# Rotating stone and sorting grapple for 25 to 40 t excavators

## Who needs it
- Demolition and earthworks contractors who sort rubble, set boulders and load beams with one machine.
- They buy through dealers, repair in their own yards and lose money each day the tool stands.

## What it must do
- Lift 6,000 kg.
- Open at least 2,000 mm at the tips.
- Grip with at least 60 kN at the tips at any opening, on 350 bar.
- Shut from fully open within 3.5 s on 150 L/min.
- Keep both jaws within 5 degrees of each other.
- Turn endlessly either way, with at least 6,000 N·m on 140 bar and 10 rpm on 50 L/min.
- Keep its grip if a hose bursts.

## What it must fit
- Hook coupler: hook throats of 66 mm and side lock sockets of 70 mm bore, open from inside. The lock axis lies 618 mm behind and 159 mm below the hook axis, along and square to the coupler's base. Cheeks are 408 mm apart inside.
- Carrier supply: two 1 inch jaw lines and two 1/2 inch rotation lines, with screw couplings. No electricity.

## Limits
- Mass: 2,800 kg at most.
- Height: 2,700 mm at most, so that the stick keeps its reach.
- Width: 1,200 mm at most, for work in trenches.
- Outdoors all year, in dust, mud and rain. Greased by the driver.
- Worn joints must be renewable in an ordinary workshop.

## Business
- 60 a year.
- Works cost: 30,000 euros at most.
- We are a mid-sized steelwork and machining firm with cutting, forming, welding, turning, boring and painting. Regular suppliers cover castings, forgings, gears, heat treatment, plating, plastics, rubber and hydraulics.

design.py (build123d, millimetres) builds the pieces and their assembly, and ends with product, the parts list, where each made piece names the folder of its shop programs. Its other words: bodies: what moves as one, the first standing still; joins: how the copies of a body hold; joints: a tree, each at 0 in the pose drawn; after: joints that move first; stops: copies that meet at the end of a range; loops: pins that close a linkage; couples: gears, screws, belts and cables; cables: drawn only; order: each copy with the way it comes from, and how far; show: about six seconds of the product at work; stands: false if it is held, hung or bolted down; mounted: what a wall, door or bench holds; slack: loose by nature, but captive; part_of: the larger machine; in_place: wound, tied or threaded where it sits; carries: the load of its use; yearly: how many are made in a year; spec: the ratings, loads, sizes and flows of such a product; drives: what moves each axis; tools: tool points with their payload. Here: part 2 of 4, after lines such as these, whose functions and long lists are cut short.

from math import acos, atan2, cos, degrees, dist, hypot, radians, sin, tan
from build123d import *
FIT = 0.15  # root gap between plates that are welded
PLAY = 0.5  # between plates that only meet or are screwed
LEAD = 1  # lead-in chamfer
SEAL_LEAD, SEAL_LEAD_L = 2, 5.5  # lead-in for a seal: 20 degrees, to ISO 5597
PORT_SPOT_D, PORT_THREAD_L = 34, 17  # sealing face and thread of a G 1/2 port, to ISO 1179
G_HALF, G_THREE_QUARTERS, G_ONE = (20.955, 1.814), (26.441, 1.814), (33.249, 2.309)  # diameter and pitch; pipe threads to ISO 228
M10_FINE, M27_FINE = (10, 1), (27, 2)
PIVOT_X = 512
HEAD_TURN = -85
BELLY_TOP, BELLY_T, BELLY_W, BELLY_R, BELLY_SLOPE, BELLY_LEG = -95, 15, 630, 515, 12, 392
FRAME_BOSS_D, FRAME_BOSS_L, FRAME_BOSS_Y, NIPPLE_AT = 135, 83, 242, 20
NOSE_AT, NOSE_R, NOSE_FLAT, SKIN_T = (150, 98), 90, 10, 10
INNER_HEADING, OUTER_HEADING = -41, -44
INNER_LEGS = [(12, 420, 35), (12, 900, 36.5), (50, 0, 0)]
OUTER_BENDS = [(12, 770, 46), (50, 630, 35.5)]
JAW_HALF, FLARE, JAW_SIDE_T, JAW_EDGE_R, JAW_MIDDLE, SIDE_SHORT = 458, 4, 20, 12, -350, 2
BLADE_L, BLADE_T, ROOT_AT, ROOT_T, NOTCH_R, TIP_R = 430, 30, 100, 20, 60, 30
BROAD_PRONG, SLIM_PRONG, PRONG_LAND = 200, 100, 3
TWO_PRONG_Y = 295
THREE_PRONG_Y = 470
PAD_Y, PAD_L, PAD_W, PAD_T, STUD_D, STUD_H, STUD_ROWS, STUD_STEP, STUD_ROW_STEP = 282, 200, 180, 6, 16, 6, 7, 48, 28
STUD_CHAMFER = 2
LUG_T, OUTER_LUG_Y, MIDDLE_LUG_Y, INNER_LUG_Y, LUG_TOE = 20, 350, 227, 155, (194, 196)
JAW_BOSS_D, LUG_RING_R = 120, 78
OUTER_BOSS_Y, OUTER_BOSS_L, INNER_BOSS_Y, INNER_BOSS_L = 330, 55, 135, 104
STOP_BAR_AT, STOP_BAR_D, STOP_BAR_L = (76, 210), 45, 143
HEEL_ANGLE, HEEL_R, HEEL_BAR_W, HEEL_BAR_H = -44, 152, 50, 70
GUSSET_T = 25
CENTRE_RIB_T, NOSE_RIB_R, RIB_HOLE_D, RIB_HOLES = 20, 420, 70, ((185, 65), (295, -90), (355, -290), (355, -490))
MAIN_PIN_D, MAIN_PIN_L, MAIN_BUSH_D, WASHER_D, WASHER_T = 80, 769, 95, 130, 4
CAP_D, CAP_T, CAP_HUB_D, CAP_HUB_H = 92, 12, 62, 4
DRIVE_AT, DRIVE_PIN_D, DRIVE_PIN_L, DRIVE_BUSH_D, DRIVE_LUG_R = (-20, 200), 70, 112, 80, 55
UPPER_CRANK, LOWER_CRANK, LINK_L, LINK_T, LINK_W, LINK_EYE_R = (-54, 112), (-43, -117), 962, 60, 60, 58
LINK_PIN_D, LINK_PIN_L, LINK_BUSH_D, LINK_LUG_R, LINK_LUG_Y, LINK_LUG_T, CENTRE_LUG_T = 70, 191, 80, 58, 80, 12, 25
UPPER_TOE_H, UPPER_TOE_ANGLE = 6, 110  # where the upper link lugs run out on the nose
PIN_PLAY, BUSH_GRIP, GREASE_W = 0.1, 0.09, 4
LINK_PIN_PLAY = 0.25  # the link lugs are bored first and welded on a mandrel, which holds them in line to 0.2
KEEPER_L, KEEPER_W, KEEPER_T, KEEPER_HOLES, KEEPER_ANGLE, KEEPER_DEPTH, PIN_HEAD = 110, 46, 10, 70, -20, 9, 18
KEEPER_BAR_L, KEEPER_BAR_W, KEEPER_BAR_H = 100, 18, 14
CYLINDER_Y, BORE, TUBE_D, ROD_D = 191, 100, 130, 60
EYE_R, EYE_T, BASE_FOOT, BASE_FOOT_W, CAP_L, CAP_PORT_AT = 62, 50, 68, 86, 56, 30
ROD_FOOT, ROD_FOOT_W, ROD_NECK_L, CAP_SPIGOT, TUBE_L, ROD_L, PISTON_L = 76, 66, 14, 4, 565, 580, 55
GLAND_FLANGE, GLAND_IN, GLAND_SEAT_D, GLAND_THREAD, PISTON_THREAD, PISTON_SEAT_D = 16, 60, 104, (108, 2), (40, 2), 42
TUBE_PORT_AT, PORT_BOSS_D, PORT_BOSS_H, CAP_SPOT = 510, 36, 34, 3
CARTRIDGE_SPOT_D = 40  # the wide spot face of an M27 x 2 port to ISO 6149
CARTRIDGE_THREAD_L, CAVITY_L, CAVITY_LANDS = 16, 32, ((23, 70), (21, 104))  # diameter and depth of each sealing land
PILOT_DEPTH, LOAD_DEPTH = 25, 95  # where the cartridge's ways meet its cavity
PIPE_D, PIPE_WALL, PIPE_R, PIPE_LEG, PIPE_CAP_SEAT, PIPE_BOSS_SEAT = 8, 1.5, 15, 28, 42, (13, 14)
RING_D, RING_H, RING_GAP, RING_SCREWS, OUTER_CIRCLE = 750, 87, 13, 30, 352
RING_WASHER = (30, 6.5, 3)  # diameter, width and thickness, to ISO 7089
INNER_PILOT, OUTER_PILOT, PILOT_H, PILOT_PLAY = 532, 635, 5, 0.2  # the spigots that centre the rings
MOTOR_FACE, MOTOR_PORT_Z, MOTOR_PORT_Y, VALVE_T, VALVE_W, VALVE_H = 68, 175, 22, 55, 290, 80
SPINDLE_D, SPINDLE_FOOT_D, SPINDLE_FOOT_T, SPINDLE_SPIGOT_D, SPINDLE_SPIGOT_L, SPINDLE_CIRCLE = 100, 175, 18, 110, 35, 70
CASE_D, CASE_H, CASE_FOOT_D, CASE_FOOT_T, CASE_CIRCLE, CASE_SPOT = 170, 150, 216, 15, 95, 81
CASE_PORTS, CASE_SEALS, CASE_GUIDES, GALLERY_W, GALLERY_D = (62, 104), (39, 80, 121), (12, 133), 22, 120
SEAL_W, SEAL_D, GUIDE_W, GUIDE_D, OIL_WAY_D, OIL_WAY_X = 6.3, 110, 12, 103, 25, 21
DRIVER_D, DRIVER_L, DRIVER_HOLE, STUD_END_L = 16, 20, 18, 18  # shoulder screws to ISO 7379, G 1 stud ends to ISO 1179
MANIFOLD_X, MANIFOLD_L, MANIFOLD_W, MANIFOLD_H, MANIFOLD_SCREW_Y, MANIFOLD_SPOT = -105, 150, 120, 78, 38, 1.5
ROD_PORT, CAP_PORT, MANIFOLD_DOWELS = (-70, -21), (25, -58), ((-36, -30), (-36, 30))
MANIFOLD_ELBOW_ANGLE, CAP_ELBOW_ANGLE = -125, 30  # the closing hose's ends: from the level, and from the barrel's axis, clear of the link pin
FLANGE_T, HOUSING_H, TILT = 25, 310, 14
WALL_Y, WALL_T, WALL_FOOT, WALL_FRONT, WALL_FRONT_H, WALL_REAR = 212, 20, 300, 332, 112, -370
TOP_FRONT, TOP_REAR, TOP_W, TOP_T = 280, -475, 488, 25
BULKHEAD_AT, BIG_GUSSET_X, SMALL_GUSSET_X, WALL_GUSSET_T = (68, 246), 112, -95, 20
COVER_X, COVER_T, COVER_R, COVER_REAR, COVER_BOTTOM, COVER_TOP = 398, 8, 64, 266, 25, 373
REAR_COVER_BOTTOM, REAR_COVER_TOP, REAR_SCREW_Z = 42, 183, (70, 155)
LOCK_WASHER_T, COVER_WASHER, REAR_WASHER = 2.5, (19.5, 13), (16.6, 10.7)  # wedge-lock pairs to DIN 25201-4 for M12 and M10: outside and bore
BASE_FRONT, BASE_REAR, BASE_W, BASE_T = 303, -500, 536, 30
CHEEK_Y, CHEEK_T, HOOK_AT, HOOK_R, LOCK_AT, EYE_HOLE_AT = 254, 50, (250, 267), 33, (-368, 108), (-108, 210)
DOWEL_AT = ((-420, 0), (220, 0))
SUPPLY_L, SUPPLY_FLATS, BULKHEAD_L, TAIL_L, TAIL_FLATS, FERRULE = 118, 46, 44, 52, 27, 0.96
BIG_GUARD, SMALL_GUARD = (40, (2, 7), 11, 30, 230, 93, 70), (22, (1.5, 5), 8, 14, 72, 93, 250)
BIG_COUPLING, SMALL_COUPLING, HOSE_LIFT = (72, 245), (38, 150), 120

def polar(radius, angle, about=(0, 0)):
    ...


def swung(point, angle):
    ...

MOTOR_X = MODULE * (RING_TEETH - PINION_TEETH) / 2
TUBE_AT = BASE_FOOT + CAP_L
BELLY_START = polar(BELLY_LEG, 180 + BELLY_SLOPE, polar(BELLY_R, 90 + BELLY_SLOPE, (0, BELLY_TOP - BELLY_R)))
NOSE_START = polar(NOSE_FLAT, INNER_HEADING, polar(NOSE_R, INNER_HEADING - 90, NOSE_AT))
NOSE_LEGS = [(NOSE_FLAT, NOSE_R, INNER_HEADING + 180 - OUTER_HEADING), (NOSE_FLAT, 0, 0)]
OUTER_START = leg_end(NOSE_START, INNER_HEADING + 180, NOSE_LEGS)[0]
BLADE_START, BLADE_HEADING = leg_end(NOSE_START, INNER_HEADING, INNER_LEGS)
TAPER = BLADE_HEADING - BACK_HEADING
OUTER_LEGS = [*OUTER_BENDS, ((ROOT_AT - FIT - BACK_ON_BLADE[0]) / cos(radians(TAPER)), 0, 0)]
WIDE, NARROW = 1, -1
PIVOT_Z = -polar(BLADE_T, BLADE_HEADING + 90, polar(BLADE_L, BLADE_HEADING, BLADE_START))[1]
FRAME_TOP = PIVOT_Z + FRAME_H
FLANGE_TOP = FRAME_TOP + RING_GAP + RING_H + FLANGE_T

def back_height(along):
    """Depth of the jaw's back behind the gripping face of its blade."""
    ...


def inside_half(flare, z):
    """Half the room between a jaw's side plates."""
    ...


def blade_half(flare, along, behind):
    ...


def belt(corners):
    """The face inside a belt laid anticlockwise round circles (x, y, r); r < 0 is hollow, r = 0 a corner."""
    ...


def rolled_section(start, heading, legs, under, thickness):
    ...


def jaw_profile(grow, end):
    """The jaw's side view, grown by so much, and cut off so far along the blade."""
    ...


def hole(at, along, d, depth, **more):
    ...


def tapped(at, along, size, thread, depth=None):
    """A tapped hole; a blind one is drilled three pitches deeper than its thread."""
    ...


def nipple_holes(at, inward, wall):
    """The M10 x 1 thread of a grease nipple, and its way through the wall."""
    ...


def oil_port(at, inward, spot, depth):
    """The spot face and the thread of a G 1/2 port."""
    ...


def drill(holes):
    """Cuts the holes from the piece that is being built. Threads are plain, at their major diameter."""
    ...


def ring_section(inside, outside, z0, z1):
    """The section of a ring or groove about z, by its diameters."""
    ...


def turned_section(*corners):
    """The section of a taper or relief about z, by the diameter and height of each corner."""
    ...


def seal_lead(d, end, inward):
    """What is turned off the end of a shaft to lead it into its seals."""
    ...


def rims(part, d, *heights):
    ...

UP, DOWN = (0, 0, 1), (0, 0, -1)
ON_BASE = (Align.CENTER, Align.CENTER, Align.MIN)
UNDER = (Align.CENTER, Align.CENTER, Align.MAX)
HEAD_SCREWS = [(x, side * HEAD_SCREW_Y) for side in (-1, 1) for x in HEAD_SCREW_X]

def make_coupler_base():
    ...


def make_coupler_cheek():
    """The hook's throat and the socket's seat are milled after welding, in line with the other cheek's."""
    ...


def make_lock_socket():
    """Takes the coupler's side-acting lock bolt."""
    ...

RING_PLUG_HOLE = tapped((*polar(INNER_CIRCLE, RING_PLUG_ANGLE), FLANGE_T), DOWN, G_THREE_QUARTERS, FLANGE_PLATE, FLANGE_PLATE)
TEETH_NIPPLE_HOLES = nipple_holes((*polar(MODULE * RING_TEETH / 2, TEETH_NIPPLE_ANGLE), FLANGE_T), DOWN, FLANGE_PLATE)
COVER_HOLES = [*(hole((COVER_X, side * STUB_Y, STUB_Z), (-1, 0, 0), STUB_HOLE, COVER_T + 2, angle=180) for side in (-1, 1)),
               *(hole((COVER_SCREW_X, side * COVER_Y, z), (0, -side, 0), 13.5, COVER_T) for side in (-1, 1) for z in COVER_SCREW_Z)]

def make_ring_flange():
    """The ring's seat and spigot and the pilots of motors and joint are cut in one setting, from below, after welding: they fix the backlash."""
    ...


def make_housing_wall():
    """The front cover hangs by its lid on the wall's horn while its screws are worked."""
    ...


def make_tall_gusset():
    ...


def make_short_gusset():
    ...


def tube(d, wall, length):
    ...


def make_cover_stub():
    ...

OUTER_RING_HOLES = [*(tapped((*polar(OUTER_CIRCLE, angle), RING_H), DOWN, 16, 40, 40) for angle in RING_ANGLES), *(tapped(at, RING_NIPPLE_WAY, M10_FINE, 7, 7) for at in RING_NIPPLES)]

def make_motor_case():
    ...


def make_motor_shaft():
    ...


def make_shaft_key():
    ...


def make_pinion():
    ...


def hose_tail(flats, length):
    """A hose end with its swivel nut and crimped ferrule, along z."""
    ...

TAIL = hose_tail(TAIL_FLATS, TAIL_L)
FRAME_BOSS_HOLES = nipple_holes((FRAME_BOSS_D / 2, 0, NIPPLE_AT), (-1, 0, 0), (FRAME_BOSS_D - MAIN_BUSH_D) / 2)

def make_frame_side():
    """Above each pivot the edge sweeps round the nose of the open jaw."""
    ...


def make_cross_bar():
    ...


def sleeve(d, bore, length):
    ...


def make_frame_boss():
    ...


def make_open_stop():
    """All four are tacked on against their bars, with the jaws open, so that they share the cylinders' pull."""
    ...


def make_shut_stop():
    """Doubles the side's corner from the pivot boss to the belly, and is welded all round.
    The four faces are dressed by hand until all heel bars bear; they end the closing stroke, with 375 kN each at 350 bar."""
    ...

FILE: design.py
# ---------------------------------------------------------------- jaws

# Start, heading, legs, and where the plate lies beside that line.
SKINS = {"nose": (NOSE_START, INNER_HEADING + 180, NOSE_LEGS, -SKIN_T),
         "outer": (polar(FIT, OUTER_HEADING, OUTER_START), OUTER_HEADING, [(OUTER_LEGS[0][0] - FIT, *OUTER_LEGS[0][1:]), *OUTER_LEGS[1:]], -SKIN_T),
         "inner": (polar(FIT, INNER_HEADING, NOSE_START), INNER_HEADING, [(INNER_LEGS[0][0] - FIT, *INNER_LEGS[0][1:]), INNER_LEGS[1], (INNER_LEGS[2][0] - FIT, 0, 0)], 0)}
KEEPER_OFFSET = KEEPER_W / 2 - KEEPER_DEPTH
HEEL_BAR_L = OUTER_LUG_Y - MIDDLE_LUG_Y - LUG_T - 2 * FIT
# A rib stands behind every lug.
RIB_YS, NOSE_RIB_YS = (-OUTER_LUG_Y, -MIDDLE_LUG_Y, MIDDLE_LUG_Y, OUTER_LUG_Y), (-INNER_LUG_Y, -LINK_LUG_Y, LINK_LUG_Y, INNER_LUG_Y)
STUDS = [((row - (STUD_ROWS - 1) / 2) * STUD_ROW_STEP, (k - (3 - row % 2) / 2) * STUD_STEP) for row in range(STUD_ROWS) for k in range(4 - row % 2)]
CROSS_SCREW_Z, CROSS_SCREW_SEAT = CYLINDER_Y - INNER_BOSS_Y, JAW_BOSS_D / 2 - 6
INNER_BOSS_HOLES = [hole((JAW_BOSS_D / 2, 0, CROSS_SCREW_Z), (-1, 0, 0), 20, JAW_BOSS_D / 2 - CROSS_SCREW_SEAT, angle=180), hole((CROSS_SCREW_SEAT, 0, CROSS_SCREW_Z), (-1, 0, 0), 13, 20),
                    tapped((-JAW_BOSS_D / 2, 0, CROSS_SCREW_Z), (1, 0, 0), 12, 24, 24)]


def keeper_screws(pin_at, pin_d, angle):
    return [polar(side * KEEPER_HOLES / 2, angle + 90, polar(pin_d / 2 + KEEPER_OFFSET, angle, pin_at)) for side in (-1, 1)]


def keeper_holes(pin, thickness):
    return [tapped((*at, thickness), DOWN, 12, thickness, thickness) for at in keeper_screws(*pin)]


def tooling_holes(spots, thickness):
    return [hole((*at, thickness), DOWN, 6.6, thickness) for at in spots]


DRIVE_PIN, UPPER_PIN, LOWER_PIN = (DRIVE_AT, DRIVE_PIN_D, KEEPER_ANGLE), (UPPER_CRANK, LINK_PIN_D, -16), (LOWER_CRANK, LINK_PIN_D, 15)


def skin(which, flare):
    with BuildPart() as plate:
        extrude(rolled_section(*SKINS[which], SKIN_T), 600, both=True)
        with BuildSketch(Plane.YZ):
            Polygon(*((z, side * (inside_half(flare, z) - FIT)) for z, side in ((-1100, -1), (300, -1), (300, 1), (-1100, 1))), align=None)
        extrude(amount=600, mode=Mode.INTERSECT)
    return plate.part


def make_wide_nose():
    return skin("nose", WIDE)


def make_narrow_nose():
    return skin("nose", NARROW)


def make_wide_outer_skin():
    return skin("outer", WIDE)


def make_narrow_outer_skin():
    return skin("outer", NARROW)


def make_wide_inner_skin():
    return skin("inner", WIDE)


def make_narrow_inner_skin():
    return skin("inner", NARROW)


def make_left_jaw_side():
    with BuildPart() as side:
        extrude(jaw_profile(1.5, ROOT_AT - SIDE_SHORT), JAW_SIDE_T)
        rim = side.faces().sort_by(Axis.Z)[-1].edges()
        fillet(rim.sort_by(Axis.Y)[1:], JAW_EDGE_R)
    return side.part


def make_right_jaw_side():
    with BuildPart() as side:
        mirror(make_left_jaw_side(), about=Plane.YZ)
    return side.part


def full_rib(thickness):
    with BuildPart() as rib:
        with BuildSketch():
            add(jaw_profile(-SKIN_T - FIT, ROOT_AT - ROOT_T - FIT))
            with Locations(Pos(*BLADE_START) * Rot(0, 0, BLADE_HEADING) * Pos(-FIT, 0)):
                Rectangle(ROOT_AT, BLADE_T + FIT, align=Align.MIN, mode=Mode.SUBTRACT)
            with Locations(*RIB_HOLES):
                Circle(RIB_HOLE_D / 2, mode=Mode.SUBTRACT)
        extrude(amount=thickness)
    return rib.part


def make_jaw_rib():
    return full_rib(SKIN_T)


def make_centre_rib():
    """Backs the centre lug, and like it is twice as thick as its neighbours."""
    return full_rib(CENTRE_RIB_T)


def make_nose_rib():
    with BuildPart() as rib:
        with BuildSketch():
            add(jaw_profile(-SKIN_T - FIT, 0))
            Circle(NOSE_RIB_R, mode=Mode.INTERSECT)
            with Locations(*RIB_HOLES[:2]):
                Circle(RIB_HOLE_D / 2, mode=Mode.SUBTRACT)
        extrude(amount=SKIN_T)
    return rib.part


def root_plate(flare):
    top = back_height(ROOT_AT - FIT) - SKIN_T * cos(radians(TAPER)) - FIT
    with BuildPart() as root:
        with BuildSketch():
            Polygon(*((side * (min(blade_half(flare, ROOT_AT - back, h) for back in (SIDE_SHORT, ROOT_T)) + FIT / 2), h) for side, h in ((-1, BLADE_T), (1, BLADE_T), (1, top), (-1, top))), align=None)
        extrude(amount=ROOT_T)
    return root.part


def make_wide_root_plate():
    return root_plate(WIDE)


def make_narrow_root_plate():
    return root_plate(NARROW)


def prong_tip(y, width):
    edge = width / 2 + PRONG_LAND - TIP_R
    return [(BLADE_L - TIP_R, y - edge, TIP_R), (BLADE_L - TIP_R, y + edge, TIP_R)]


def notch_corner(y):
    return ROOT_AT + NOTCH_R + PRONG_LAND, y, -NOTCH_R


def blade(flare, half, outer):
    """half: the prongs and notches from the middle outward."""
    heel = [(ROOT_AT + FIT, outer, 0), *((along, min(blade_half(flare, along, h) for h in (0, BLADE_T)), 0) for along in (ROOT_AT + FIT, 0))]
    with BuildPart() as piece:
        extrude(belt([*((x, -y, r) for x, y, r in reversed(half + heel)), *half, *heel]), BLADE_T)
    return piece.part


def make_two_prong_blade():
    edge = BROAD_PRONG / 2 + PRONG_LAND
    return blade(NARROW, [notch_corner(TWO_PRONG_Y - edge - NOTCH_R), *prong_tip(TWO_PRONG_Y, BROAD_PRONG)], TWO_PRONG_Y + edge)


def make_three_prong_blade():
    edge = SLIM_PRONG / 2 + PRONG_LAND
    middle = [prong_tip(0, BROAD_PRONG)[1], notch_corner(BROAD_PRONG / 2 + PRONG_LAND + NOTCH_R)]
    return blade(WIDE, [*middle, notch_corner(THREE_PRONG_Y - edge - NOTCH_R), *prong_tip(THREE_PRONG_Y, SLIM_PRONG)], THREE_PRONG_Y + edge)


def prong_back(width):
    end = BLADE_L - TIP_R + 8
    with BuildPart() as back:
        with BuildSketch():
            Polygon((ROOT_AT, BLADE_T), (end, BLADE_T), (end, back_height(end) - 6), (end - 20, back_height(end - 20)), (ROOT_AT, back_height(ROOT_AT)), align=None)
        extrude(amount=width)
    return back.part


def make_broad_prong_back():
    return prong_back(BROAD_PRONG)


def make_slim_prong_back():
    return prong_back(SLIM_PRONG)


def make_grip_pad():
    with BuildPart() as pad:  # the studs are milled from the plate, not laid on by welding
        with BuildSketch():
            RectangleRounded(PAD_L, PAD_W, 10)
        extrude(amount=PAD_T)
        with Locations(*((*at, PAD_T) for at in STUDS)):
            Cylinder(STUD_D / 2, STUD_H, align=ON_BASE)
        chamfer(rims(pad, STUD_D, PAD_T + STUD_H), STUD_CHAMFER)
    return pad.part


def lug(corners, holes=(), pin=None, drilled=(), thickness=LUG_T):
    """A lug that saddles the jaw's nose; holes are (centre, diameter), and pin is bored."""
    with BuildPart() as piece:
        with BuildSketch():
            add(belt(corners))
            add(jaw_profile(FIT, 0), mode=Mode.SUBTRACT)
            for centre, d in [*holes, *([pin[:2]] if pin else [])]:
                with Locations(centre):
                    Circle(d / 2, mode=Mode.SUBTRACT)
        extrude(amount=thickness)
        if pin:
            chamfer(rims(piece, pin[1], thickness), LEAD)
        if drilled:
            drill(drilled)
    return piece.part


TOE = [(200, -40, 0), (LUG_TOE[0], 150, 0), (*LUG_TOE, 0)]
LUG_WAIST = [(*DRIVE_AT, DRIVE_LUG_R), (*UPPER_CRANK, -38), (0, 0, LUG_RING_R), (150, -90, 0), (175, -78, 0)]
LINK_LUG_TAIL = [(135, -215, -80), (245, -290, 0), (300, -280, 0)]
UPPER_LUG = [(*NOSE_AT, 0), (*polar(NOSE_R + UPPER_TOE_H, UPPER_TOE_ANGLE, NOSE_AT), 0), (*DRIVE_AT, -DRIVE_PIN_D / 2 - 1), (*UPPER_CRANK, LINK_LUG_R), (0, 0, 70), *LINK_LUG_TAIL]
LOWER_LUG = [(*NOSE_AT, 0), *TOE[1:], (110, 140, 70), (0, 0, 70), (*LOWER_CRANK, LINK_LUG_R), *LINK_LUG_TAIL]
BOSS_HOLE, BAR_HOLE, PIN_WAY = ((0, 0), JAW_BOSS_D + 2 * FIT), (STOP_BAR_AT, STOP_BAR_D + 2 * FIT), ((0, 0), MAIN_PIN_D + 6)


def make_outer_lug():
    heel = polar(HEEL_R, HEEL_ANGLE)
    return lug([*TOE, (*STOP_BAR_AT, 40), (-24, 126, -60), (*polar(JAW_BOSS_D / 2, 95), 0), (0, 0, 0), (*heel, 0), (150, -96, 0), (185, -58, 0)], [BOSS_HOLE, BAR_HOLE])


def make_middle_lug():
    return lug([*TOE, (STOP_BAR_AT[0], 215, 38), *LUG_WAIST], [BOSS_HOLE, BAR_HOLE], DRIVE_PIN, tooling_holes(keeper_screws(*DRIVE_PIN), LUG_T))  # two tooling holes


def make_inner_lug():
    return lug([*TOE, (30, 130, 120), *LUG_WAIST], [BOSS_HOLE], DRIVE_PIN, keeper_holes(DRIVE_PIN, LUG_T))


def make_upper_link_lug():
    return lug(UPPER_LUG, [PIN_WAY], UPPER_PIN, keeper_holes(UPPER_PIN, LINK_LUG_T), LINK_LUG_T)


def make_lower_link_lug():
    return lug(LOWER_LUG, [PIN_WAY], LOWER_PIN, keeper_holes(LOWER_PIN, LINK_LUG_T), LINK_LUG_T)


def centre_lug(corners, pin):
    """Takes half of each link's force, and so is twice as thick as the lugs beside it."""
    return lug(corners, [PIN_WAY], pin, tooling_holes(keeper_screws(*pin), CENTRE_LUG_T), CENTRE_LUG_T)


def make_upper_centre_lug():
    return centre_lug(UPPER_LUG, UPPER_PIN)


def make_lower_centre_lug():
    return centre_lug(LOWER_LUG, LOWER_PIN)


def make_boss_gusset():
    with BuildPart() as gusset:
        with BuildSketch():
            Polygon((0, 0), polar(115, 8), NOSE_AT, (40, 104), (2, 80), align=None)
            add(jaw_profile(FIT, 0), mode=Mode.SUBTRACT)
            Circle(JAW_BOSS_D / 2 + FIT, mode=Mode.SUBTRACT)
        extrude(amount=GUSSET_T)
    return gusset.part


def make_outer_boss():
    return sleeve(JAW_BOSS_D, MAIN_PIN_D, OUTER_BOSS_L)


def make_inner_boss():
    with BuildPart() as boss:
        add(sleeve(JAW_BOSS_D, MAIN_PIN_D, INNER_BOSS_L))
        drill(INNER_BOSS_HOLES)
    return boss.part


def make_stop_bar():
    with BuildPart() as bar:
        Cylinder(STOP_BAR_D / 2, STOP_BAR_L, align=ON_BASE)
    return bar.part


def make_heel_bar():
    """Spans from the middle lug to the outer one, and lands on the shut stop in line with the frame's side."""
    with BuildPart() as bar:
        Box(HEEL_BAR_W, HEEL_BAR_H, HEEL_BAR_L, align=ON_BASE)
    return bar.part


def make_keeper_bar():
    with BuildPart() as bar:
        Box(KEEPER_BAR_W, KEEPER_BAR_L, KEEPER_BAR_H, align=ON_BASE)
    return bar.part


# ---------------------------------------------------------------- pins, bushes and links

MAIN_PIN_HOLES = [*(tapped((0, 0, z), way, 12, 24) for z, way in ((0, UP), (MAIN_PIN_L, DOWN))),
                  *(hole((MAIN_PIN_D / 2, 0, MAIN_PIN_L / 2 + side * CYLINDER_Y), (-1, 0, 0), 13, MAIN_PIN_D) for side in (-1, 1))]
CAP_HOLES = [hole((0, 0, CAP_T), DOWN, 13.5, CAP_T, countersink=27)]
KEEPER_SLOT, KEEPER_SLOT_DEPTH = (PIN_HEAD - KEEPER_T - PLAY, PIN_HEAD), KEEPER_DEPTH + 0.2
BUSHES = {"main": (MAIN_PIN_D, MAIN_BUSH_D, FRAME_BOSS_L, NIPPLE_AT), "eye": (DRIVE_PIN_D, DRIVE_BUSH_D, EYE_T, EYE_T / 2), "link": (LINK_PIN_D, LINK_BUSH_D, LINK_T, LINK_T / 2)}
LINK_HOLES = [each for end in (-1, 1) for each in nipple_holes((end * (LINK_L / 2 + LINK_EYE_R), 0, LINK_T / 2), (-end, 0, 0), LINK_EYE_R - LINK_BUSH_D / 2)]
LINK_TOOLING = tooling_holes([(end * (LINK_L / 2 - back), 0) for end in (-1, 1) for back in (70, 250)], LINK_T)


def pin_blank(d, length, play=PIN_PLAY):
    with BuildPart() as blank:
        Cylinder((d - play) / 2, length, align=ON_BASE)
        chamfer(blank.edges().filter_by(GeomType.CIRCLE), 2)
    return blank.part


def make_main_pin():
    with BuildPart() as pin:
        add(pin_blank(MAIN_PIN_D, MAIN_PIN_L))
        drill(MAIN_PIN_HOLES)
    return pin.part


def kept_pin(d, length, play):
    with BuildPart() as pin:
        add(pin_blank(d, length, play))
        with Locations((d / 2 - KEEPER_SLOT_DEPTH, 0, KEEPER_SLOT[0])):
            Box(d, d, KEEPER_SLOT[1] - KEEPER_SLOT[0], align=(Align.MIN, Align.CENTER, Align.MIN), mode=Mode.SUBTRACT)
    return pin.part


def make_cylinder_pin():
    return kept_pin(DRIVE_PIN_D, DRIVE_PIN_L, PIN_PLAY)


def make_link_pin():
    return kept_pin(LINK_PIN_D, LINK_PIN_L, LINK_PIN_PLAY)


def make_keeper_plate():
    with BuildPart() as keeper:
        with BuildSketch():
            RectangleRounded(KEEPER_W, KEEPER_L, 8)
            with Locations((0, KEEPER_HOLES / 2), (0, -KEEPER_HOLES / 2)):
                Circle(6.75, mode=Mode.SUBTRACT)
        extrude(amount=KEEPER_T)
    return keeper.part


def cap_blank():
    with BuildPart() as blank:
        Cylinder(CAP_D / 2, CAP_T - CAP_HUB_H, align=ON_BASE)
        Cylinder(CAP_HUB_D / 2, CAP_T, align=ON_BASE)
        chamfer(rims(blank, CAP_D, CAP_T - CAP_HUB_H) + rims(blank, CAP_HUB_D, CAP_T), 2)
    return blank.part


def make_pivot_cap():
    with BuildPart() as cap:
        add(cap_blank())
        drill(CAP_HOLES)
    return cap.part


def make_thrust_washer():
    return tube(WASHER_D, (WASHER_D - MAIN_PIN_D - 1) / 2, WASHER_T)


def grease_grooves(bore, d, length, groove):
    return [(size - 2, size + 2, groove - GREASE_W / 2, groove + GREASE_W / 2) for size in (d, bore)]


def bush_blank(bore, d, length, groove):
    with BuildPart() as blank:
        add(sleeve(d + BUSH_GRIP, bore + BUSH_GRIP, length))  # the bore closes to size in the press
        revolve([ring_section(*each) for each in grease_grooves(bore, d, length, groove)], Axis.Z, mode=Mode.SUBTRACT)
    return blank.part


def bush_holes(bore, d, length, groove):
    return [hole((side * (d / 2 - 1), 0, groove), (-side, 0, 0), 3, (d - bore) / 2) for side in (-1, 1)]


def bush(kind):
    """Case hardened and ground, for 150 MPa on a greased hard pin."""
    with BuildPart() as piece:
        add(bush_blank(*BUSHES[kind]))
        drill(bush_holes(*BUSHES[kind]))
    return piece.part


def make_main_bush():
    return bush("main")


def make_eye_bush():
    return bush("eye")


def make_link_bush():
    return bush("link")


def make_timing_link():
    """With one jaw blocked, both cylinders' torque on the other crosses the pair: 440 kN each in mid-stroke, 540 kN near shut. They carry nothing when both jaws grip."""
    ends, neck = LINK_L / 2, (LINK_L / 2 - 80, LINK_W / 2 + 60)
    with BuildPart() as link:
        with BuildSketch():
            add(belt([(ends, 0, LINK_EYE_R), (neck[0], neck[1], -60), (-neck[0], neck[1], -60), (-ends, 0, LINK_EYE_R), (-neck[0], -neck[1], -60), (neck[0], -neck[1], -60)]))
            with Locations((ends, 0), (-ends, 0)):
                Circle(LINK_BUSH_D / 2, mode=Mode.SUBTRACT)
        extrude(amount=LINK_T)
        chamfer(rims(link, LINK_BUSH_D, LINK_T), LEAD)
        drill(LINK_HOLES + LINK_TOOLING)
    return link.part


# ---------------------------------------------------------------- cylinders

EYE_HOLES = nipple_holes((-EYE_R, 0, EYE_T / 2), (1, 0, 0), EYE_R - DRIVE_BUSH_D / 2)
CAP_FACE = TUBE_D / 2 - CAP_SPOT
TUBE_HOLES = [hole((TUBE_D / 2, 0, TUBE_PORT_AT), (-1, 0, 0), PORT_BOSS_D, CAP_SPOT, angle=180), hole((CAP_FACE, 0, TUBE_PORT_AT), (-1, 0, 0), 12, CAP_FACE - BORE / 2 + 2)]
PIPE_SEAT_D, PORT_BOSS_R = PIPE_D + 0.2, PORT_BOSS_D / 2 - PLAY
PORT_BOSS_HOLES = [tapped((0, 0, PORT_BOSS_H), DOWN, G_HALF, PORT_THREAD_L, PORT_BOSS_H),
                   *(hole((PORT_BOSS_R, 0, PIPE_BOSS_SEAT[1]), (-1, 0, 0), d, depth) for d, depth in ((PIPE_SEAT_D, PORT_BOSS_R - PIPE_BOSS_SEAT[0]), (4, 10)))]
# The pilot pipe runs outside and under the barrel, from the cap back to the port boss; both its legs point inward.
PIPE_DROP, PIPE_BACK = PILOT_DEPTH + PIPE_BOSS_SEAT[1], CAP_L - CAP_PORT_AT + TUBE_PORT_AT
PIPE_RUN, PIPE_FOOT = hypot(PIPE_DROP, PIPE_BACK), PIPE_BOSS_SEAT[0] - PIPE_CAP_SEAT
PIPE_LINE = [(0, 0), (0, PIPE_LEG), (PIPE_RUN, PIPE_FOOT + PIPE_LEG), (PIPE_RUN, PIPE_FOOT)]
GLAND_HOLES = [hole((side * 48, 0, GLAND_FLANGE), DOWN, 8, 8) for side in (-1, 1)]
TUBE_THREAD_L, RELIEF_W, ROD_THREAD_L, WELD_BEVEL, GLAND_NOSE = 26, 5, 40, 14, 12
# Grooves: inner and outer diameter, and where they begin and end.
PISTON_SEAL, PISTON_GUIDE = (86, BORE, 32, 42), (97, BORE, 8, 24)
ROD_GUIDE, ROD_SEAL, ROD_WIPER = (ROD_D, 63, -54, -34), (ROD_D, 70, -16, -8), (ROD_D, 68, 9, 14)
WIPER_MOUTH = 65.5  # the wiper's housing is open to the outside, to ISO 6195 type A
GLAND_GROOVE, BACK_UP_W, ROD_O_RING = (98.4, GLAND_SEAT_D, -44.1, -38), 1.4, (38.2, PISTON_SEAT_D, 48, 51.3)
TUBE_RELIEF = (BORE - 2, GLAND_THREAD[0] + 1, TUBE_L - TUBE_THREAD_L - RELIEF_W, TUBE_L - TUBE_THREAD_L)
TUBE_SEAT_END = TUBE_L - GLAND_IN - 2
ROD_RELIEF, GLAND_RELIEF = (PISTON_THREAD[0] - 3, PISTON_THREAD[0], ROD_THREAD_L, ROD_THREAD_L + RELIEF_W), (GLAND_SEAT_D, GLAND_THREAD[0], -RELIEF_W, 0)
# Two holes for a pin spanner; a set screw under the guide ring locks the piston on its thread.
PISTON_LOCK_Z, PISTON_WALL = sum(PISTON_GUIDE[2:]) / 2, (BORE - PISTON_THREAD[0]) / 2 + 2
PISTON_HOLES = [*(hole((0, side * 37, 0), UP, 8, 8) for side in (-1, 1)), tapped((BORE / 2, 0, PISTON_LOCK_Z), (-1, 0, 0), 8, PISTON_WALL, PISTON_WALL)]


def cylinder_cap_holes(side):
    """The closing line enters from inboard between the cartridge's two lands, and leaves by its nose for the bore.
    The cartridge goes in from below; the pilot pipe's way meets its cavity between the thread and the first land."""
    up, at_depth = (0, side, 0), lambda depth, x=0, z=CAP_PORT_AT: (x, side * (depth - CAP_FACE), z)
    return [*oil_port((TUBE_D / 2, 0, CAP_PORT_AT), (-1, 0, 0), CAP_SPOT, 22), hole((CAP_FACE, 0, CAP_PORT_AT), (-1, 0, 0), 16, CAP_FACE - 6),
            hole(at_depth(-CAP_SPOT), up, CARTRIDGE_SPOT_D, CAP_SPOT, angle=180), tapped(at_depth(0), up, M27_FINE, CARTRIDGE_THREAD_L + 3, CAVITY_L),
            *(hole(at_depth(0), up, d - 0.5, depth, ream=d) for d, depth in CAVITY_LANDS), hole(at_depth(LOAD_DEPTH, z=CAP_L + CAP_SPIGOT), DOWN, 16, CAP_L + CAP_SPIGOT - CAP_PORT_AT),
            hole(at_depth(PILOT_DEPTH, -TUBE_D / 2), (1, 0, 0), PIPE_SEAT_D, TUBE_D / 2 - PIPE_CAP_SEAT, angle=180), hole(at_depth(PILOT_DEPTH, -PIPE_CAP_SEAT), (1, 0, 0), 4, PIPE_CAP_SEAT - 10)]


def eye(foot, width):
    with BuildPart() as piece:
        with BuildSketch():
            add(belt([(0, 0, EYE_R), (foot, -width / 2, 0), (foot, width / 2, 0)]))
            Circle(DRIVE_BUSH_D / 2, mode=Mode.SUBTRACT)
        extrude(amount=EYE_T)
        chamfer(rims(piece, DRIVE_BUSH_D, EYE_T), LEAD)
        drill(EYE_HOLES)
    return piece.part


def make_base_eye():
    return eye(BASE_FOOT, BASE_FOOT_W)


def make_rod_eye():
    """Its neck is friction welded to the rod over the whole 60 mm face, which bears 62 MPa when the jaws open onto their stops."""
    with BuildPart() as piece:
        add(eye(ROD_FOOT - ROD_NECK_L, ROD_FOOT_W))
        with BuildSketch(Plane.YZ.offset(ROD_FOOT - ROD_NECK_L)), Locations((0, EYE_T / 2)):
            Circle(ROD_D / 2)
        extrude(amount=ROD_NECK_L)
    return piece.part


def cylinder_cap_blank():
    with BuildPart() as blank:
        Cylinder(TUBE_D / 2, CAP_L, align=ON_BASE)
        Cylinder(BORE / 2 - 0.1, CAP_L + CAP_SPIGOT, align=ON_BASE)
        chamfer(rims(blank, TUBE_D, 0), 6)
        chamfer(rims(blank, BORE - 0.2, CAP_L + CAP_SPIGOT), LEAD)
    return blank.part


def make_left_cylinder_cap():
    with BuildPart() as cap:
        add(cylinder_cap_blank())
        drill(cylinder_cap_holes(-1))
    return cap.part


def make_right_cylinder_cap():
    with BuildPart() as cap:
        mirror(make_left_cylinder_cap(), about=Plane.XZ)
    return cap.part


def tube_blank():
    """The port opens in the gland's wider seat, so the piston's seal passes no edge. The bevel is for a full-penetration weld on the cap's spigot."""
    relief = TUBE_RELIEF[2]
    with BuildPart() as blank:
        Cylinder(TUBE_D / 2, TUBE_L, align=ON_BASE)
        Hole(BORE / 2)
        revolve([ring_section(BORE - 2, GLAND_THREAD[0], relief, TUBE_L), ring_section(*TUBE_RELIEF)], Axis.Z, mode=Mode.SUBTRACT)
        revolve(turned_section((BORE, relief), (GLAND_SEAT_D + SEAL_LEAD, relief), (GLAND_SEAT_D, relief - SEAL_LEAD_L / 2),
                               (GLAND_SEAT_D, TUBE_SEAT_END), (BORE, TUBE_SEAT_END - SEAL_LEAD_L)), Axis.Z, mode=Mode.SUBTRACT)
        chamfer(rims(blank, TUBE_D, 0), WELD_BEVEL)
    return blank.part


def make_cylinder_tube():
    with BuildPart() as barrel:
        add(tube_blank())
        drill(TUBE_HOLES)
    return barrel.part


def port_boss_blank():
    with BuildPart() as blank:
        Cylinder(PORT_BOSS_R, PORT_BOSS_H, align=ON_BASE)
        chamfer(rims(blank, 2 * PORT_BOSS_R, PORT_BOSS_H), PLAY)
    return blank.part

def make_port_boss():
    with BuildPart() as boss:
        add(port_boss_blank())
        drill(PORT_BOSS_HOLES)
    return boss.part


def make_pilot_pipe():
    """Brings the opening pressure to the holding valve, and lets it release the load."""
    with BuildPart() as pipe:
        with BuildLine():
            FilletPolyline(*PIPE_LINE, radius=PIPE_R)
        with BuildSketch(Plane.XZ):
            Circle(PIPE_D / 2)
            Circle(PIPE_D / 2 - PIPE_WALL, mode=Mode.SUBTRACT)
        sweep()
    return pipe.part


def make_piston_rod():
    with BuildPart() as rod:
        Cylinder(PISTON_THREAD[0] / 2, PISTON_L, align=ON_BASE)
        revolve(ring_section(0, PISTON_SEAT_D - 0.04, ROD_RELIEF[3], PISTON_L), Axis.Z)
        revolve(ring_section(0, ROD_D, PISTON_L, ROD_L), Axis.Z)
        chamfer(rims(rod, PISTON_THREAD[0], 0), 1.5)
        revolve([seal_lead(ROD_D, PISTON_L, 1), ring_section(*ROD_RELIEF), ring_section(*ROD_O_RING)], Axis.Z, mode=Mode.SUBTRACT)
    return rod.part


def piston_blank():
    with BuildPart() as blank:
        Cylinder(BORE / 2 - 0.2, PISTON_L, align=ON_BASE)
        Hole(PISTON_THREAD[0] / 2)
        revolve(ring_section(0, PISTON_SEAT_D, ROD_THREAD_L, PISTON_L), Axis.Z, mode=Mode.SUBTRACT)
        chamfer(rims(blank, BORE - 0.4, 0, PISTON_L) + rims(blank, PISTON_SEAT_D, PISTON_L), LEAD)
        revolve([ring_section(*PISTON_SEAL), ring_section(*PISTON_GUIDE)], Axis.Z, mode=Mode.SUBTRACT)
    return blank.part


def make_piston():
    with BuildPart() as piston:
        add(piston_blank())
        drill(PISTON_HOLES)
    return piston.part


def gland_blank():
    land, thread_end = GLAND_SEAT_D - 0.1, 2 - TUBE_THREAD_L
    with BuildPart() as blank:
        Cylinder(TUBE_D / 2, GLAND_FLANGE, align=ON_BASE)
        Cylinder(land / 2, GLAND_IN - GLAND_NOSE, align=UNDER)
        Cylinder(44, GLAND_IN, align=UNDER)
        revolve(ring_section(0, GLAND_THREAD[0], thread_end, 0), Axis.Z)
        Hole(ROD_D / 2 + 0.2)
        chamfer(rims(blank, TUBE_D, GLAND_FLANGE) + rims(blank, land, GLAND_NOSE - GLAND_IN) + rims(blank, ROD_D + 0.4, -GLAND_IN), LEAD)
        chamfer(rims(blank, GLAND_THREAD[0], thread_end), 1.5)
        revolve([ring_section(*groove) for groove in (ROD_GUIDE, ROD_SEAL, ROD_WIPER, GLAND_GROOVE, GLAND_RELIEF)], Axis.Z, mode=Mode.SUBTRACT)
        revolve(ring_section(0, WIPER_MOUTH, ROD_WIPER[3], GLAND_FLANGE), Axis.Z, mode=Mode.SUBTRACT)
    return blank.part


def make_gland():
    with BuildPart() as gland:
        add(gland_blank())
        drill(GLAND_HOLES)
    return gland.part


# ---------------------------------------------------------------- standard parts

def seal_ring(inside, outside, z0, z1, squeeze):
    """A seal or guide ring in its groove; a seal is drawn into the faces that it presses on."""
    with BuildPart() as seal:
        revolve(ring_section(inside - squeeze, outside + squeeze, z0 + 0.1 + squeeze / 2, z1 - 0.1 - squeeze / 2), Axis.Z)
    return seal.part


def make_rod_wiper():
    """Its heel snaps into the groove, and its lip stands out of the gland on the rod."""
    _, outside, z0, z1 = ROD_WIPER
    with BuildPart() as wiper:
        revolve(turned_section((ROD_D + 1, z0 + 0.1), (outside + 0.6, z0 + 0.1), (outside + 0.6, z1 - 0.1), (WIPER_MOUTH - 0.5, z1 - 0.1),
                               (ROD_D + 2, z1 + 3), (ROD_D - 0.6, z1 + 3), (ROD_D - 0.6, z1 + 1), (ROD_D + 1, z1 - 1)), Axis.Z)
    return wiper.part


def o_ring(bore, cord):
    with BuildPart() as ring:
        Torus((bore + cord) / 2, cord / 2)
    return ring.part


def socket_screw(d, length):
    head, key = {8: (13, 6), 12: (18, 10), 16: (24, 14), 20: (30, 17)}[d]
    with BuildPart() as screw:
        Cylinder(head / 2, d, align=ON_BASE)
        chamfer(rims(screw, head, d), d / 10)
        Cylinder(d / 2, length, align=UNDER)
        with BuildSketch(Plane.XY.offset(d)):
            RegularPolygon(key / 2, 6, major_radius=False)
        extrude(amount=-0.55 * d, mode=Mode.SUBTRACT)
    return screw.part


def hex_screw(d, length):
    flats, head = {10: (16, 6.4), 12: (18, 7.5)}[d]
    with BuildPart() as screw:
        with BuildSketch():
            RegularPolygon(flats / 2, 6, major_radius=False)
        extrude(amount=head)
        Cylinder(d / 2, length, align=UNDER)
    return screw.part


def lock_washer(outside, bore):
    """The glued pair is drawn as one ring, without its cams and teeth"""
    return tube(outside, (outside - bore) / 2, LOCK_WASHER_T)


def countersunk_screw(d, length):
    with BuildPart() as screw:
        Cone(d / 2, 1.12 * d, 0.62 * d, align=UNDER)
        Cylinder(d / 2, length, align=UNDER)
        with BuildSketch():
            RegularPolygon(0.32 * d, 6, major_radius=False)
        extrude(amount=-0.4 * d, mode=Mode.SUBTRACT)
    return screw.part


def set_screw(d, length):
    with BuildPart() as screw:
        Cylinder(d / 2, length, align=UNDER)
        with BuildSketch():
            RegularPolygon(d / 4, 6, major_radius=False)
        extrude(amount=-0.5 * d, mode=Mode.SUBTRACT)
    return screw.part


def dowel(d, length):
    with BuildPart() as pin:
        Cylinder(d / 2, length, align=ON_BASE)
        chamfer(pin.edges().filter_by(GeomType.CIRCLE), d / 10)
    return pin.part


def screwed_stud(d, length, flats, height):
    with BuildPart() as stud:
        Cylinder(d / 2, length, align=UNDER)
        with BuildSketch():
            RegularPolygon(flats / 2, 6, major_radius=False)
        extrude(amount=height)
    return stud.part


def make_grease_nipple():
    with BuildPart() as nipple:
        add(screwed_stud(M10_FINE[0], 5.5, 11, 3))
        Cylinder(2.4, 8, align=ON_BASE)
        with Locations((0, 0, 8)):
            Sphere(3.2)
    return nipple.part


ELBOW_H, ELBOW_L = 24, 12 + TAIL_L


def make_hose_elbow():
    with BuildPart() as elbow:
        add(screwed_stud(G_HALF[0], 14, 27, 10))
        Box(24, 24, ELBOW_H + 12, align=ON_BASE)
        add(Pos(ELBOW_L - TAIL_L, 0, ELBOW_H) * Rot(0, 90, 0) * TAIL)
    return elbow.part


def make_bulkhead_fitting():
    with BuildPart() as fitting:
        add(screwed_stud(G_HALF[0], WALL_T, 27, 10))
        add(Pos(0, 0, 10) * hose_tail(TAIL_FLATS, BULKHEAD_L - 10))
        Cylinder(9, WALL_T + 25, align=UNDER)
    return fitting.part


def make_supply_fitting():
    with BuildPart() as fitting:
        add(screwed_stud(G_ONE[0], STUD_END_L, 41, 14))
        add(Pos(0, 0, 14) * hose_tail(SUPPLY_FLATS, SUPPLY_L - 14))
    return fitting.part


def make_holding_valve():
    """Three ports: pilot behind the first land, supply between the lands, load at the nose. Its own O-rings seal the lands.
    One sits in each cylinder's cap, so no hose holds the grip; each passes 117 L/min on opening."""
    (first, first_end), (second, _) = CAVITY_LANDS
    with BuildPart() as valve:
        add(screwed_stud(M27_FINE[0], CARTRIDGE_THREAD_L, 32, 14))
        Cylinder(10, 40, align=ON_BASE)
        Cylinder(8, first_end + 16, align=UNDER)
        revolve([ring_section(0, d - 0.04, -end - 16, -end - 3) for d, end in ((first, CAVITY_L), (second, first_end))], Axis.Z)
    return valve.part


def screw_plug(size, head, length, key):
    with BuildPart() as plug:
        Cylinder(head / 2, 4, align=ON_BASE)
        Cylinder(size[0] / 2, length, align=UNDER)
        with BuildSketch(Plane.XY.offset(4)):
            RegularPolygon(key / 2, 6, major_radius=False)
        extrude(amount=-7.5, mode=Mode.SUBTRACT)
    return plug.part


def make_shoulder_screw():
    with BuildPart() as screw:
        Cylinder(6, 18, align=UNDER)
        Cylinder(DRIVER_D / 2, DRIVER_L, align=ON_BASE)
        with Locations((0, 0, DRIVER_L)):
            Cylinder(12, 11, align=ON_BASE)
        with BuildSketch(Plane.XY.offset(DRIVER_L + 11)):
            RegularPolygon(4, 6, major_radius=False)
        extrude(amount=-6.6, mode=Mode.SUBTRACT)
    return screw.part


def along_guard(guard, s):
    """The hose's middle and heading so far from the ferrule's end: it leaves along z and bends toward x."""
    radius, angle = guard[4:6]
    turned = min(max(degrees(s / radius), 0), angle)
    heading = Vector(sin(radians(turned)), 0, cos(radians(turned)))
    return Vector(radius * (1 - heading.Z), 0, radius * heading.X) + heading * (s - radius * radians(turned)), heading


def guard_length(guard):
    return guard[4] * radians(guard[5]) + guard[6]


def spring_guard(guard, ferrule_d):
    """A flat strip wound round the hose, turn by turn."""
    _, (thick, wide), pitch, grip = guard[:4]
    steps = 12

    def rail(turn, radius, shift):
        spots = []
        for k in range(steps + 1):
            middle, heading = along_guard(guard, (turn + k / steps) * pitch - grip + shift)
            in_bend, sideways = polar(radius, 360 * k / steps)
            spots.append(middle + Vector(0, 1, 0).cross(heading) * in_bend + Vector(0, sideways, 0))
        return Edge.make_spline(spots, [(0, radius * radians(360 / steps), 0)] * 2, parameters=list(range(steps + 1)), scale=False)

    corners = [(ferrule_d / 2 + out, shift) for out, shift in ((0, 0), (thick, 0), (thick, wide), (0, wide))]
    turns = [[rail(turn, *corner) for corner in corners] for turn in range(int((grip + guard_length(guard)) / pitch))]
    faces = [Face.make_surface_from_curves(rails[k - 1], rails[k]) for rails in turns for k in range(4)]
    return Solid(Shell([*faces, *(Face(Wire.make_polygon([edge @ end for edge in turns[-end]])) for end in (0, 1))]))


def coupling(flats, length):
    """A hose's screw coupling with its dust cap, along z from the ferrule."""
    with BuildPart() as piece:
        Cylinder(0.3 * flats, length, align=ON_BASE)
        Cylinder(0.37 * flats, 0.28 * length, align=ON_BASE)
        for start, share, size in ((0.33, 0.17, 0.78), (0.74, 0.18, 1)):
            with BuildSketch(Plane.XY.offset(start * length)):
                RegularPolygon(size * flats / 2, 6, major_radius=False)
            extrude(amount=share * length)
        with Locations((0, 0, length)):
            Cylinder(0.48 * flats, 0.08 * length, align=UNDER)
    return piece.part


# ---------------------------------------------------------------- where everything stands

def upright(y, thickness=0):
    """A plate drawn in x and z, with its middle at y."""
    return Pos(0, y + thickness / 2, 0) * Rot(90, 0, 0)


def outward(side, y, at=(0, 0), angle=0):
    """At a point of the side view and so far from the middle: z points outward, and x along the angle."""
    return Location(Plane((at[0], side * y, at[1]), (cos(radians(angle)), 0, sin(radians(angle))), (0, side, 0)))


def inward(side, y, at=(0, 0), angle=0):
    return outward(side, y, at, angle) * Rot(180, 0, 0)


def across(x, thickness, side=1):
    """A plate drawn in y and z, with its middle at x."""
    return Location(Plane((x - side * thickness / 2, 0, 0), (0, side, 0), (side, 0, 0)))


def in_hole(h):
    return Location(Plane(h["at"], z_dir=-Vector(h["along"])))


def spot(place, *point):
    return [round(v, 3) for v in (place * Pos(*point)).position]


def way(place, *direction):
    return [round(v, 5) for v in (place * Pos(*direction)).position - place.position]


def narrow_jaw_angle(wide):
    """The timing links leave the narrow jaw a little further open in mid-stroke, and level with the wide one at both stops."""
    upper = swung(UPPER_CRANK, wide)
    reach = (2 * PIVOT_X + upper[0], -upper[1])
    crank, span = hypot(*LOWER_CRANK), hypot(*reach)
    corner = degrees(acos((crank ** 2 + span ** 2 - LINK_L ** 2) / (2 * crank * span)))
    return 180 + degrees(atan2(reach[1], reach[0])) + corner - degrees(atan2(LOWER_CRANK[1], LOWER_CRANK[0])) - 360


SIDES = (-1, 1)
NARROW_ANGLE = narrow_jaw_angle(0)
FRAME = Pos(0, 0, PIVOT_Z)
HEAD = Pos(0, 0, FLANGE_TOP) * Rot(0, 0, HEAD_TURN)
TOP = HEAD * Pos(0, 0, HOUSING_H) * Rot(0, -TILT, 0)
ENDS = [Rot(0, 0, turn) * Pos(PIVOT_X, 0, PIVOT_Z) for turn in (0, 180)]
JAWS = WIDE_JAW, NARROW_JAW = ENDS[0], ENDS[1] * Rot(0, -NARROW_ANGLE, 0)
BLADES = WIDE_BLADE, NARROW_BLADE = [jaw * Pos(BLADE_START[0], 0, BLADE_START[1]) * Rot(0, -BLADE_HEADING, 0) for jaw in JAWS]
BELLY_ENDS = [FRAME * Rot(0, 0, turn) * Pos(BELLY_START[0], 0, BELLY_START[1]) * Rot(0, -BELLY_SLOPE, 0) for turn in (180, 0)]
MOTORS = [HEAD * Rot(0, 0, turn) * Pos(MOTOR_X, 0, 0) for turn in (0, 180)]
VALVE = MOTORS[0] * Pos(MOTOR_FACE, 0, MOTOR_PORT_Z)
FLANGE = HEAD * Pos(0, 0, -FLANGE_T)
OUTER_RING = FLANGE * Pos(0, 0, -RING_H)
SPINDLE = Pos(0, 0, FRAME_TOP + PILOT_H)
MANIFOLD = SPINDLE * Pos(0, 0, -SPINDLE_SPIGOT_L)
BELLY = FRAME * upright(0)
BASE_PIN, ROD_PIN = (Vector(spot(jaw, DRIVE_AT[0], 0, DRIVE_AT[1])) for jaw in JAWS)
UPPER_LINK_PIN, LOWER_LINK_PIN = (Vector(spot(jaw, at[0], 0, at[1])) for jaw, at in zip(JAWS, (UPPER_CRANK, LOWER_CRANK)))
PIN_SPAN = (ROD_PIN - BASE_PIN).length
BARRELS = [Location(Plane(BASE_PIN + Vector(0, side * CYLINDER_Y, 0), (0, -side, 0), ROD_PIN - BASE_PIN)) for side in SIDES]
RODS = [barrel * Pos(0, 0, PIN_SPAN - ROD_FOOT - ROD_L) for barrel in BARRELS]
GLANDS = [barrel * Pos(0, 0, TUBE_AT + TUBE_L) for barrel in BARRELS]
BASE_EYES = [barrel * Location(Plane((-EYE_T / 2, 0, 0), UP, (1, 0, 0))) for barrel in BARRELS]
ROD_EYES = [barrel * Location(Plane((-EYE_T / 2, 0, PIN_SPAN), DOWN, (1, 0, 0))) for barrel in BARRELS]
CYLINDER_CAPS = [barrel * Pos(0, 0, BASE_FOOT) for barrel in BARRELS]
TUBES = [barrel * Pos(0, 0, TUBE_AT) * Rot(0, 0, -90 * side) for barrel, side in zip(BARRELS, SIDES)]
PORT_BOSSES = [barrel * Location(Plane((0, -side * CAP_FACE, TUBE_AT + TUBE_PORT_AT), (-1, 0, 0), (0, -side, 0))) for barrel, side in zip(BARRELS, SIDES)]
HOLDING_VALVES = [cap * in_hole(cylinder_cap_holes(side)[4]) for cap, side in zip(CYLINDER_CAPS, SIDES)]
PIPES = [cap * Location(Plane(cylinder_cap_holes(side)[-1]["at"], (0, -side * PIPE_DROP, PIPE_BACK), (0, -PIPE_BACK, -side * PIPE_DROP))) for cap, side in zip(CYLINDER_CAPS, SIDES)]
LINK_Y = (CENTRE_LUG_T / 2 + LINK_LUG_Y - LINK_LUG_T / 2) / 2
LINKS = [Location(Plane((UPPER_LINK_PIN + LOWER_LINK_PIN) / 2 + Vector(0, side * LINK_Y + LINK_T / 2, 0), UPPER_LINK_PIN - LOWER_LINK_PIN, (0, -1, 0))) for side in SIDES]
FRAME_BOSSES = [end * outward(side, FRAME_BOSS_Y, angle=-55) for end in ENDS for side in SIDES]
CROSS_ANGLE = -68
INNER_BOSSES = [jaw * outward(side, INNER_BOSS_Y, angle=CROSS_ANGLE) for jaw in JAWS for side in SIDES]
CAPS = [jaw * outward(side, OUTER_BOSS_Y + OUTER_BOSS_L) for jaw in JAWS for side in SIDES]
# Each kept pin: the lug face that its keeper lies on, with z away from the lug, and the pin's diameter.
KEPT = [*((jaw * inward(side, INNER_LUG_Y - LUG_T / 2, DRIVE_AT, KEEPER_ANGLE), DRIVE_PIN_D) for jaw in JAWS for side in SIDES),
        *((jaw * outward(1, LINK_LUG_Y + LINK_LUG_T / 2, pin[0], pin[2]), LINK_PIN_D) for jaw, pin in zip(JAWS, (UPPER_PIN, LOWER_PIN)))]
KEEPERS = [face * Pos(d / 2 + KEEPER_OFFSET, 0, 0) for face, d in KEPT]
CASE_FITTINGS = [HEAD * outward(side, CASE_SPOT, (0, z)) for side, z in zip(SIDES, CASE_PORTS)]
COVER_SEATS = [HEAD * in_hole(h) for h in COVER_HOLES[2:]]
REAR_COVER_SEATS = [HEAD * Pos(WALL_REAR - COVER_T, side * (WALL_Y - WALL_T / 2), z) * Rot(0, -90, 0) for side in SIDES for z in REAR_SCREW_Z]
BULKHEADS = [HEAD * outward(side, WALL_Y, BULKHEAD_AT) for side in SIDES]
MOTOR_ELBOWS = [MOTORS[1] * Location(Plane((MOTOR_FACE, side * MOTOR_PORT_Y, MOTOR_PORT_Z), (0, side, 0), (1, 0, 0))) for side in (1, -1)]
MANIFOLD_ELBOWS = [MANIFOLD * outward(side, MANIFOLD_W / 2 - MANIFOLD_SPOT, port, angle) for side in SIDES for port, angle in ((CAP_PORT, MANIFOLD_ELBOW_ANGLE), (ROD_PORT, 0))]
BARREL_ELBOWS = [place for cap, boss, side in zip(CYLINDER_CAPS, PORT_BOSSES, SIDES) for place in (
    cap * Location(Plane((CAP_FACE, 0, CAP_PORT_AT), (0, -side * tan(radians(CAP_ELBOW_ANGLE)), 1), (1, 0, 0))), boss * Pos(0, 0, PORT_BOSS_H) * Rot(0, 0, 90 * side))]
NIPPLES = [*(OUTER_RING * in_hole(h) for h in OUTER_RING_HOLES[-2:]), *(boss * in_hole(FRAME_BOSS_HOLES[0]) for boss in FRAME_BOSSES),
           *(place * in_hole(EYE_HOLES[0]) for place in BASE_EYES + ROD_EYES), *(link * in_hole(h) for link in LINKS for h in LINK_HOLES[::2]), FLANGE * in_hole(TEETH_NIPPLE_HOLES[0])]

BACK_R = OUTER_BENDS[0][1]
BACK_CENTRE = polar(BACK_R, OUTER_HEADING - 90, polar(OUTER_BENDS[0][0], OUTER_HEADING, OUTER_START))
# Each guard leaves its fitting, and bends to the rear and so many degrees down.
BIG_GUARDS = [HEAD * outward(side, CASE_SPOT + SUPPLY_L, (0, z), 180 + droop) for side, z, droop in zip(SIDES, CASE_PORTS, (10, 38))]
SMALL_GUARDS = [HEAD * outward(side, WALL_Y + BULKHEAD_L, BULKHEAD_AT, 180 + 33) for side in SIDES]


def over_back(side, angle, lift, y):
    """A point so far above the back of the jaw on that side of the head, where the unplugged hoses hang."""
    x, z = polar(BACK_R + lift, angle, BACK_CENTRE)
    return Vector(spot(JAWS[side < 0], x, side * y, z))


def hanging(start, end):
    return Location(Plane(start, z_dir=end - start))


BIG_COUPLINGS = [hanging(over_back(side, 25.5, 40, 285), over_back(side, 8, 55, 245)) for side in SIDES]
SMALL_COUPLINGS = [hanging(over_back(side, 22, 25, 368), over_back(side, 11, 26, 372)) for side in SIDES]


def jaw_side(flare, side):
    lean = Pos(0, side * inside_half(flare, JAW_MIDDLE), JAW_MIDDLE) * Rot(side * flare * FLARE, 0, 0) * Pos(0, 0, -JAW_MIDDLE)
    return lean * Rot(0, 0, 90 + 90 * side) * upright(0)


if __name__ == "__main__":
    cheek, socket, wall, tall, short, stub = make_coupler_cheek(), make_lock_socket(), make_housing_wall(), make_tall_gusset(), make_short_gusset(), make_cover_stub()
    motor, shaft, key, pinion = make_motor_case(), make_motor_shaft(), make_shaft_key(), make_pinion()
    side_plate, cross_bar, frame_boss, open_stop, shut_stop = make_frame_side(), make_cross_bar(), make_frame_boss(), make_open_stop(), make_shut_stop()
    left_side, right_side, jaw_rib, broad_back, slim_back, pad = make_left_jaw_side(), make_right_jaw_side(), make_jaw_rib(), make_broad_prong_back(), make_slim_prong_back(), make_grip_pad()
    outer_lug, middle_lug, inner_lug, upper_lug, lower_lug = make_outer_lug(), make_middle_lug(), make_inner_lug(), make_upper_link_lug(), make_lower_link_lug()
    outer_boss, inner_boss, gusset, stop_bar, keeper_bar = make_outer_boss(), make_inner_boss(), make_boss_gusset(), make_stop_bar(), make_keeper_bar()
    centre_rib, nose_rib, heel_bar, pilot_pipe, holding_valve = make_centre_rib(), make_nose_rib(), make_heel_bar(), make_pilot_pipe(), make_holding_valve()
    main_pin, cylinder_pin, link_pin, keeper, cap, washer = make_main_pin(), make_cylinder_pin(), make_link_pin(), make_keeper_plate(), make_pivot_cap(), make_thrust_washer()
    main_bush, eye_bush, link_bush, link = make_main_bush(), make_eye_bush(), make_link_bush(), make_timing_link()
    base_eye, rod_eye, barrel_tube, port_boss = make_base_eye(), make_rod_eye(), make_cylinder_tube(), make_port_boss()
    rod, piston, gland, nipple, elbow, big_dowel, small_dowel = make_piston_rod(), make_piston(), make_gland(), make_grease_nipple(), make_hose_elbow(), dowel(20, 50), dowel(8, 20)
    supply, bulkhead, face_seal, gland_ring, rod_ring = make_supply_fitting(), make_bulkhead_fitting(), o_ring(28, 3), o_ring(98, 3.5), o_ring(38, 2.5)
    joint_seal, joint_guide = seal_ring(SPINDLE_D, SEAL_D, 0, SEAL_W, 0.8), seal_ring(SPINDLE_D + 0.06, GUIDE_D, 0, GUIDE_W, 0)
    piston_seal, rod_seal, wiper = seal_ring(*PISTON_SEAL, 1), seal_ring(*ROD_SEAL, 0.8), make_rod_wiper()
    back_up = seal_ring(GLAND_GROOVE[0] + 0.06, GLAND_SEAT_D - 0.06, GLAND_GROOVE[3] - BACK_UP_W, GLAND_GROOVE[3], 0)
    piston_guide, rod_guide = seal_ring(PISTON_GUIDE[0], BORE - 0.06, *PISTON_GUIDE[2:], 0), seal_ring(ROD_D + 0.06, *ROD_GUIDE[1:], 0)
    big_coupling, small_coupling = coupling(*BIG_COUPLING), coupling(*SMALL_COUPLING)
    big_guard, small_guard = spring_guard(BIG_GUARD, FERRULE * SUPPLY_FLATS), spring_guard(SMALL_GUARD, FERRULE * TAIL_FLATS)
    m20, m16_short, m16_long, m8 = socket_screw(20, 55), socket_screw(16, 60), socket_screw(16, 110), socket_screw(8, 70)
    ring_washer, cover_washer, rear_washer = tube(*RING_WASHER), lock_washer(*COVER_WASHER), lock_washer(*REAR_WASHER)
    m12_40, m12_100, m12_110 = (socket_screw(12, length) for length in (40, 100, 110))
    hex_20, hex_30, hex_m10 = hex_screw(12, 20), hex_screw(12, 30), hex_screw(10, 25)
    sunk_m8, sunk_25, sunk_30 = countersunk_screw(8, 20), countersunk_screw(12, 25), countersunk_screw(12, 30)
    grub, long_grub, driver = set_screw(8, 12), set_screw(8, 25), make_shoulder_screw()

    assembly = Compound(children=[
        TOP * make_coupler_base(),  # Coupler base-1
        *[TOP * upright(side * (CHEEK_Y - CHEEK_T / 2), CHEEK_T) * cheek for side in SIDES],  # Coupler cheek
        *[TOP * outward(side, CHEEK_Y, LOCK_AT, 15) * socket for side in SIDES],  # Lock socket
        *[TOP * Pos(*at, BASE_T) * m20 for at in HEAD_SCREWS],  # Head screw
        *[TOP * Pos(*at, -TOP_T) * big_dowel for at in DOWEL_AT],  # Head dowel
        FLANGE * make_ring_flange(),  # Ring flange-1
        FLANGE * in_hole(RING_PLUG_HOLE) * screw_plug(G_THREE_QUARTERS, 32, 16, 12),  # Ring plug-1
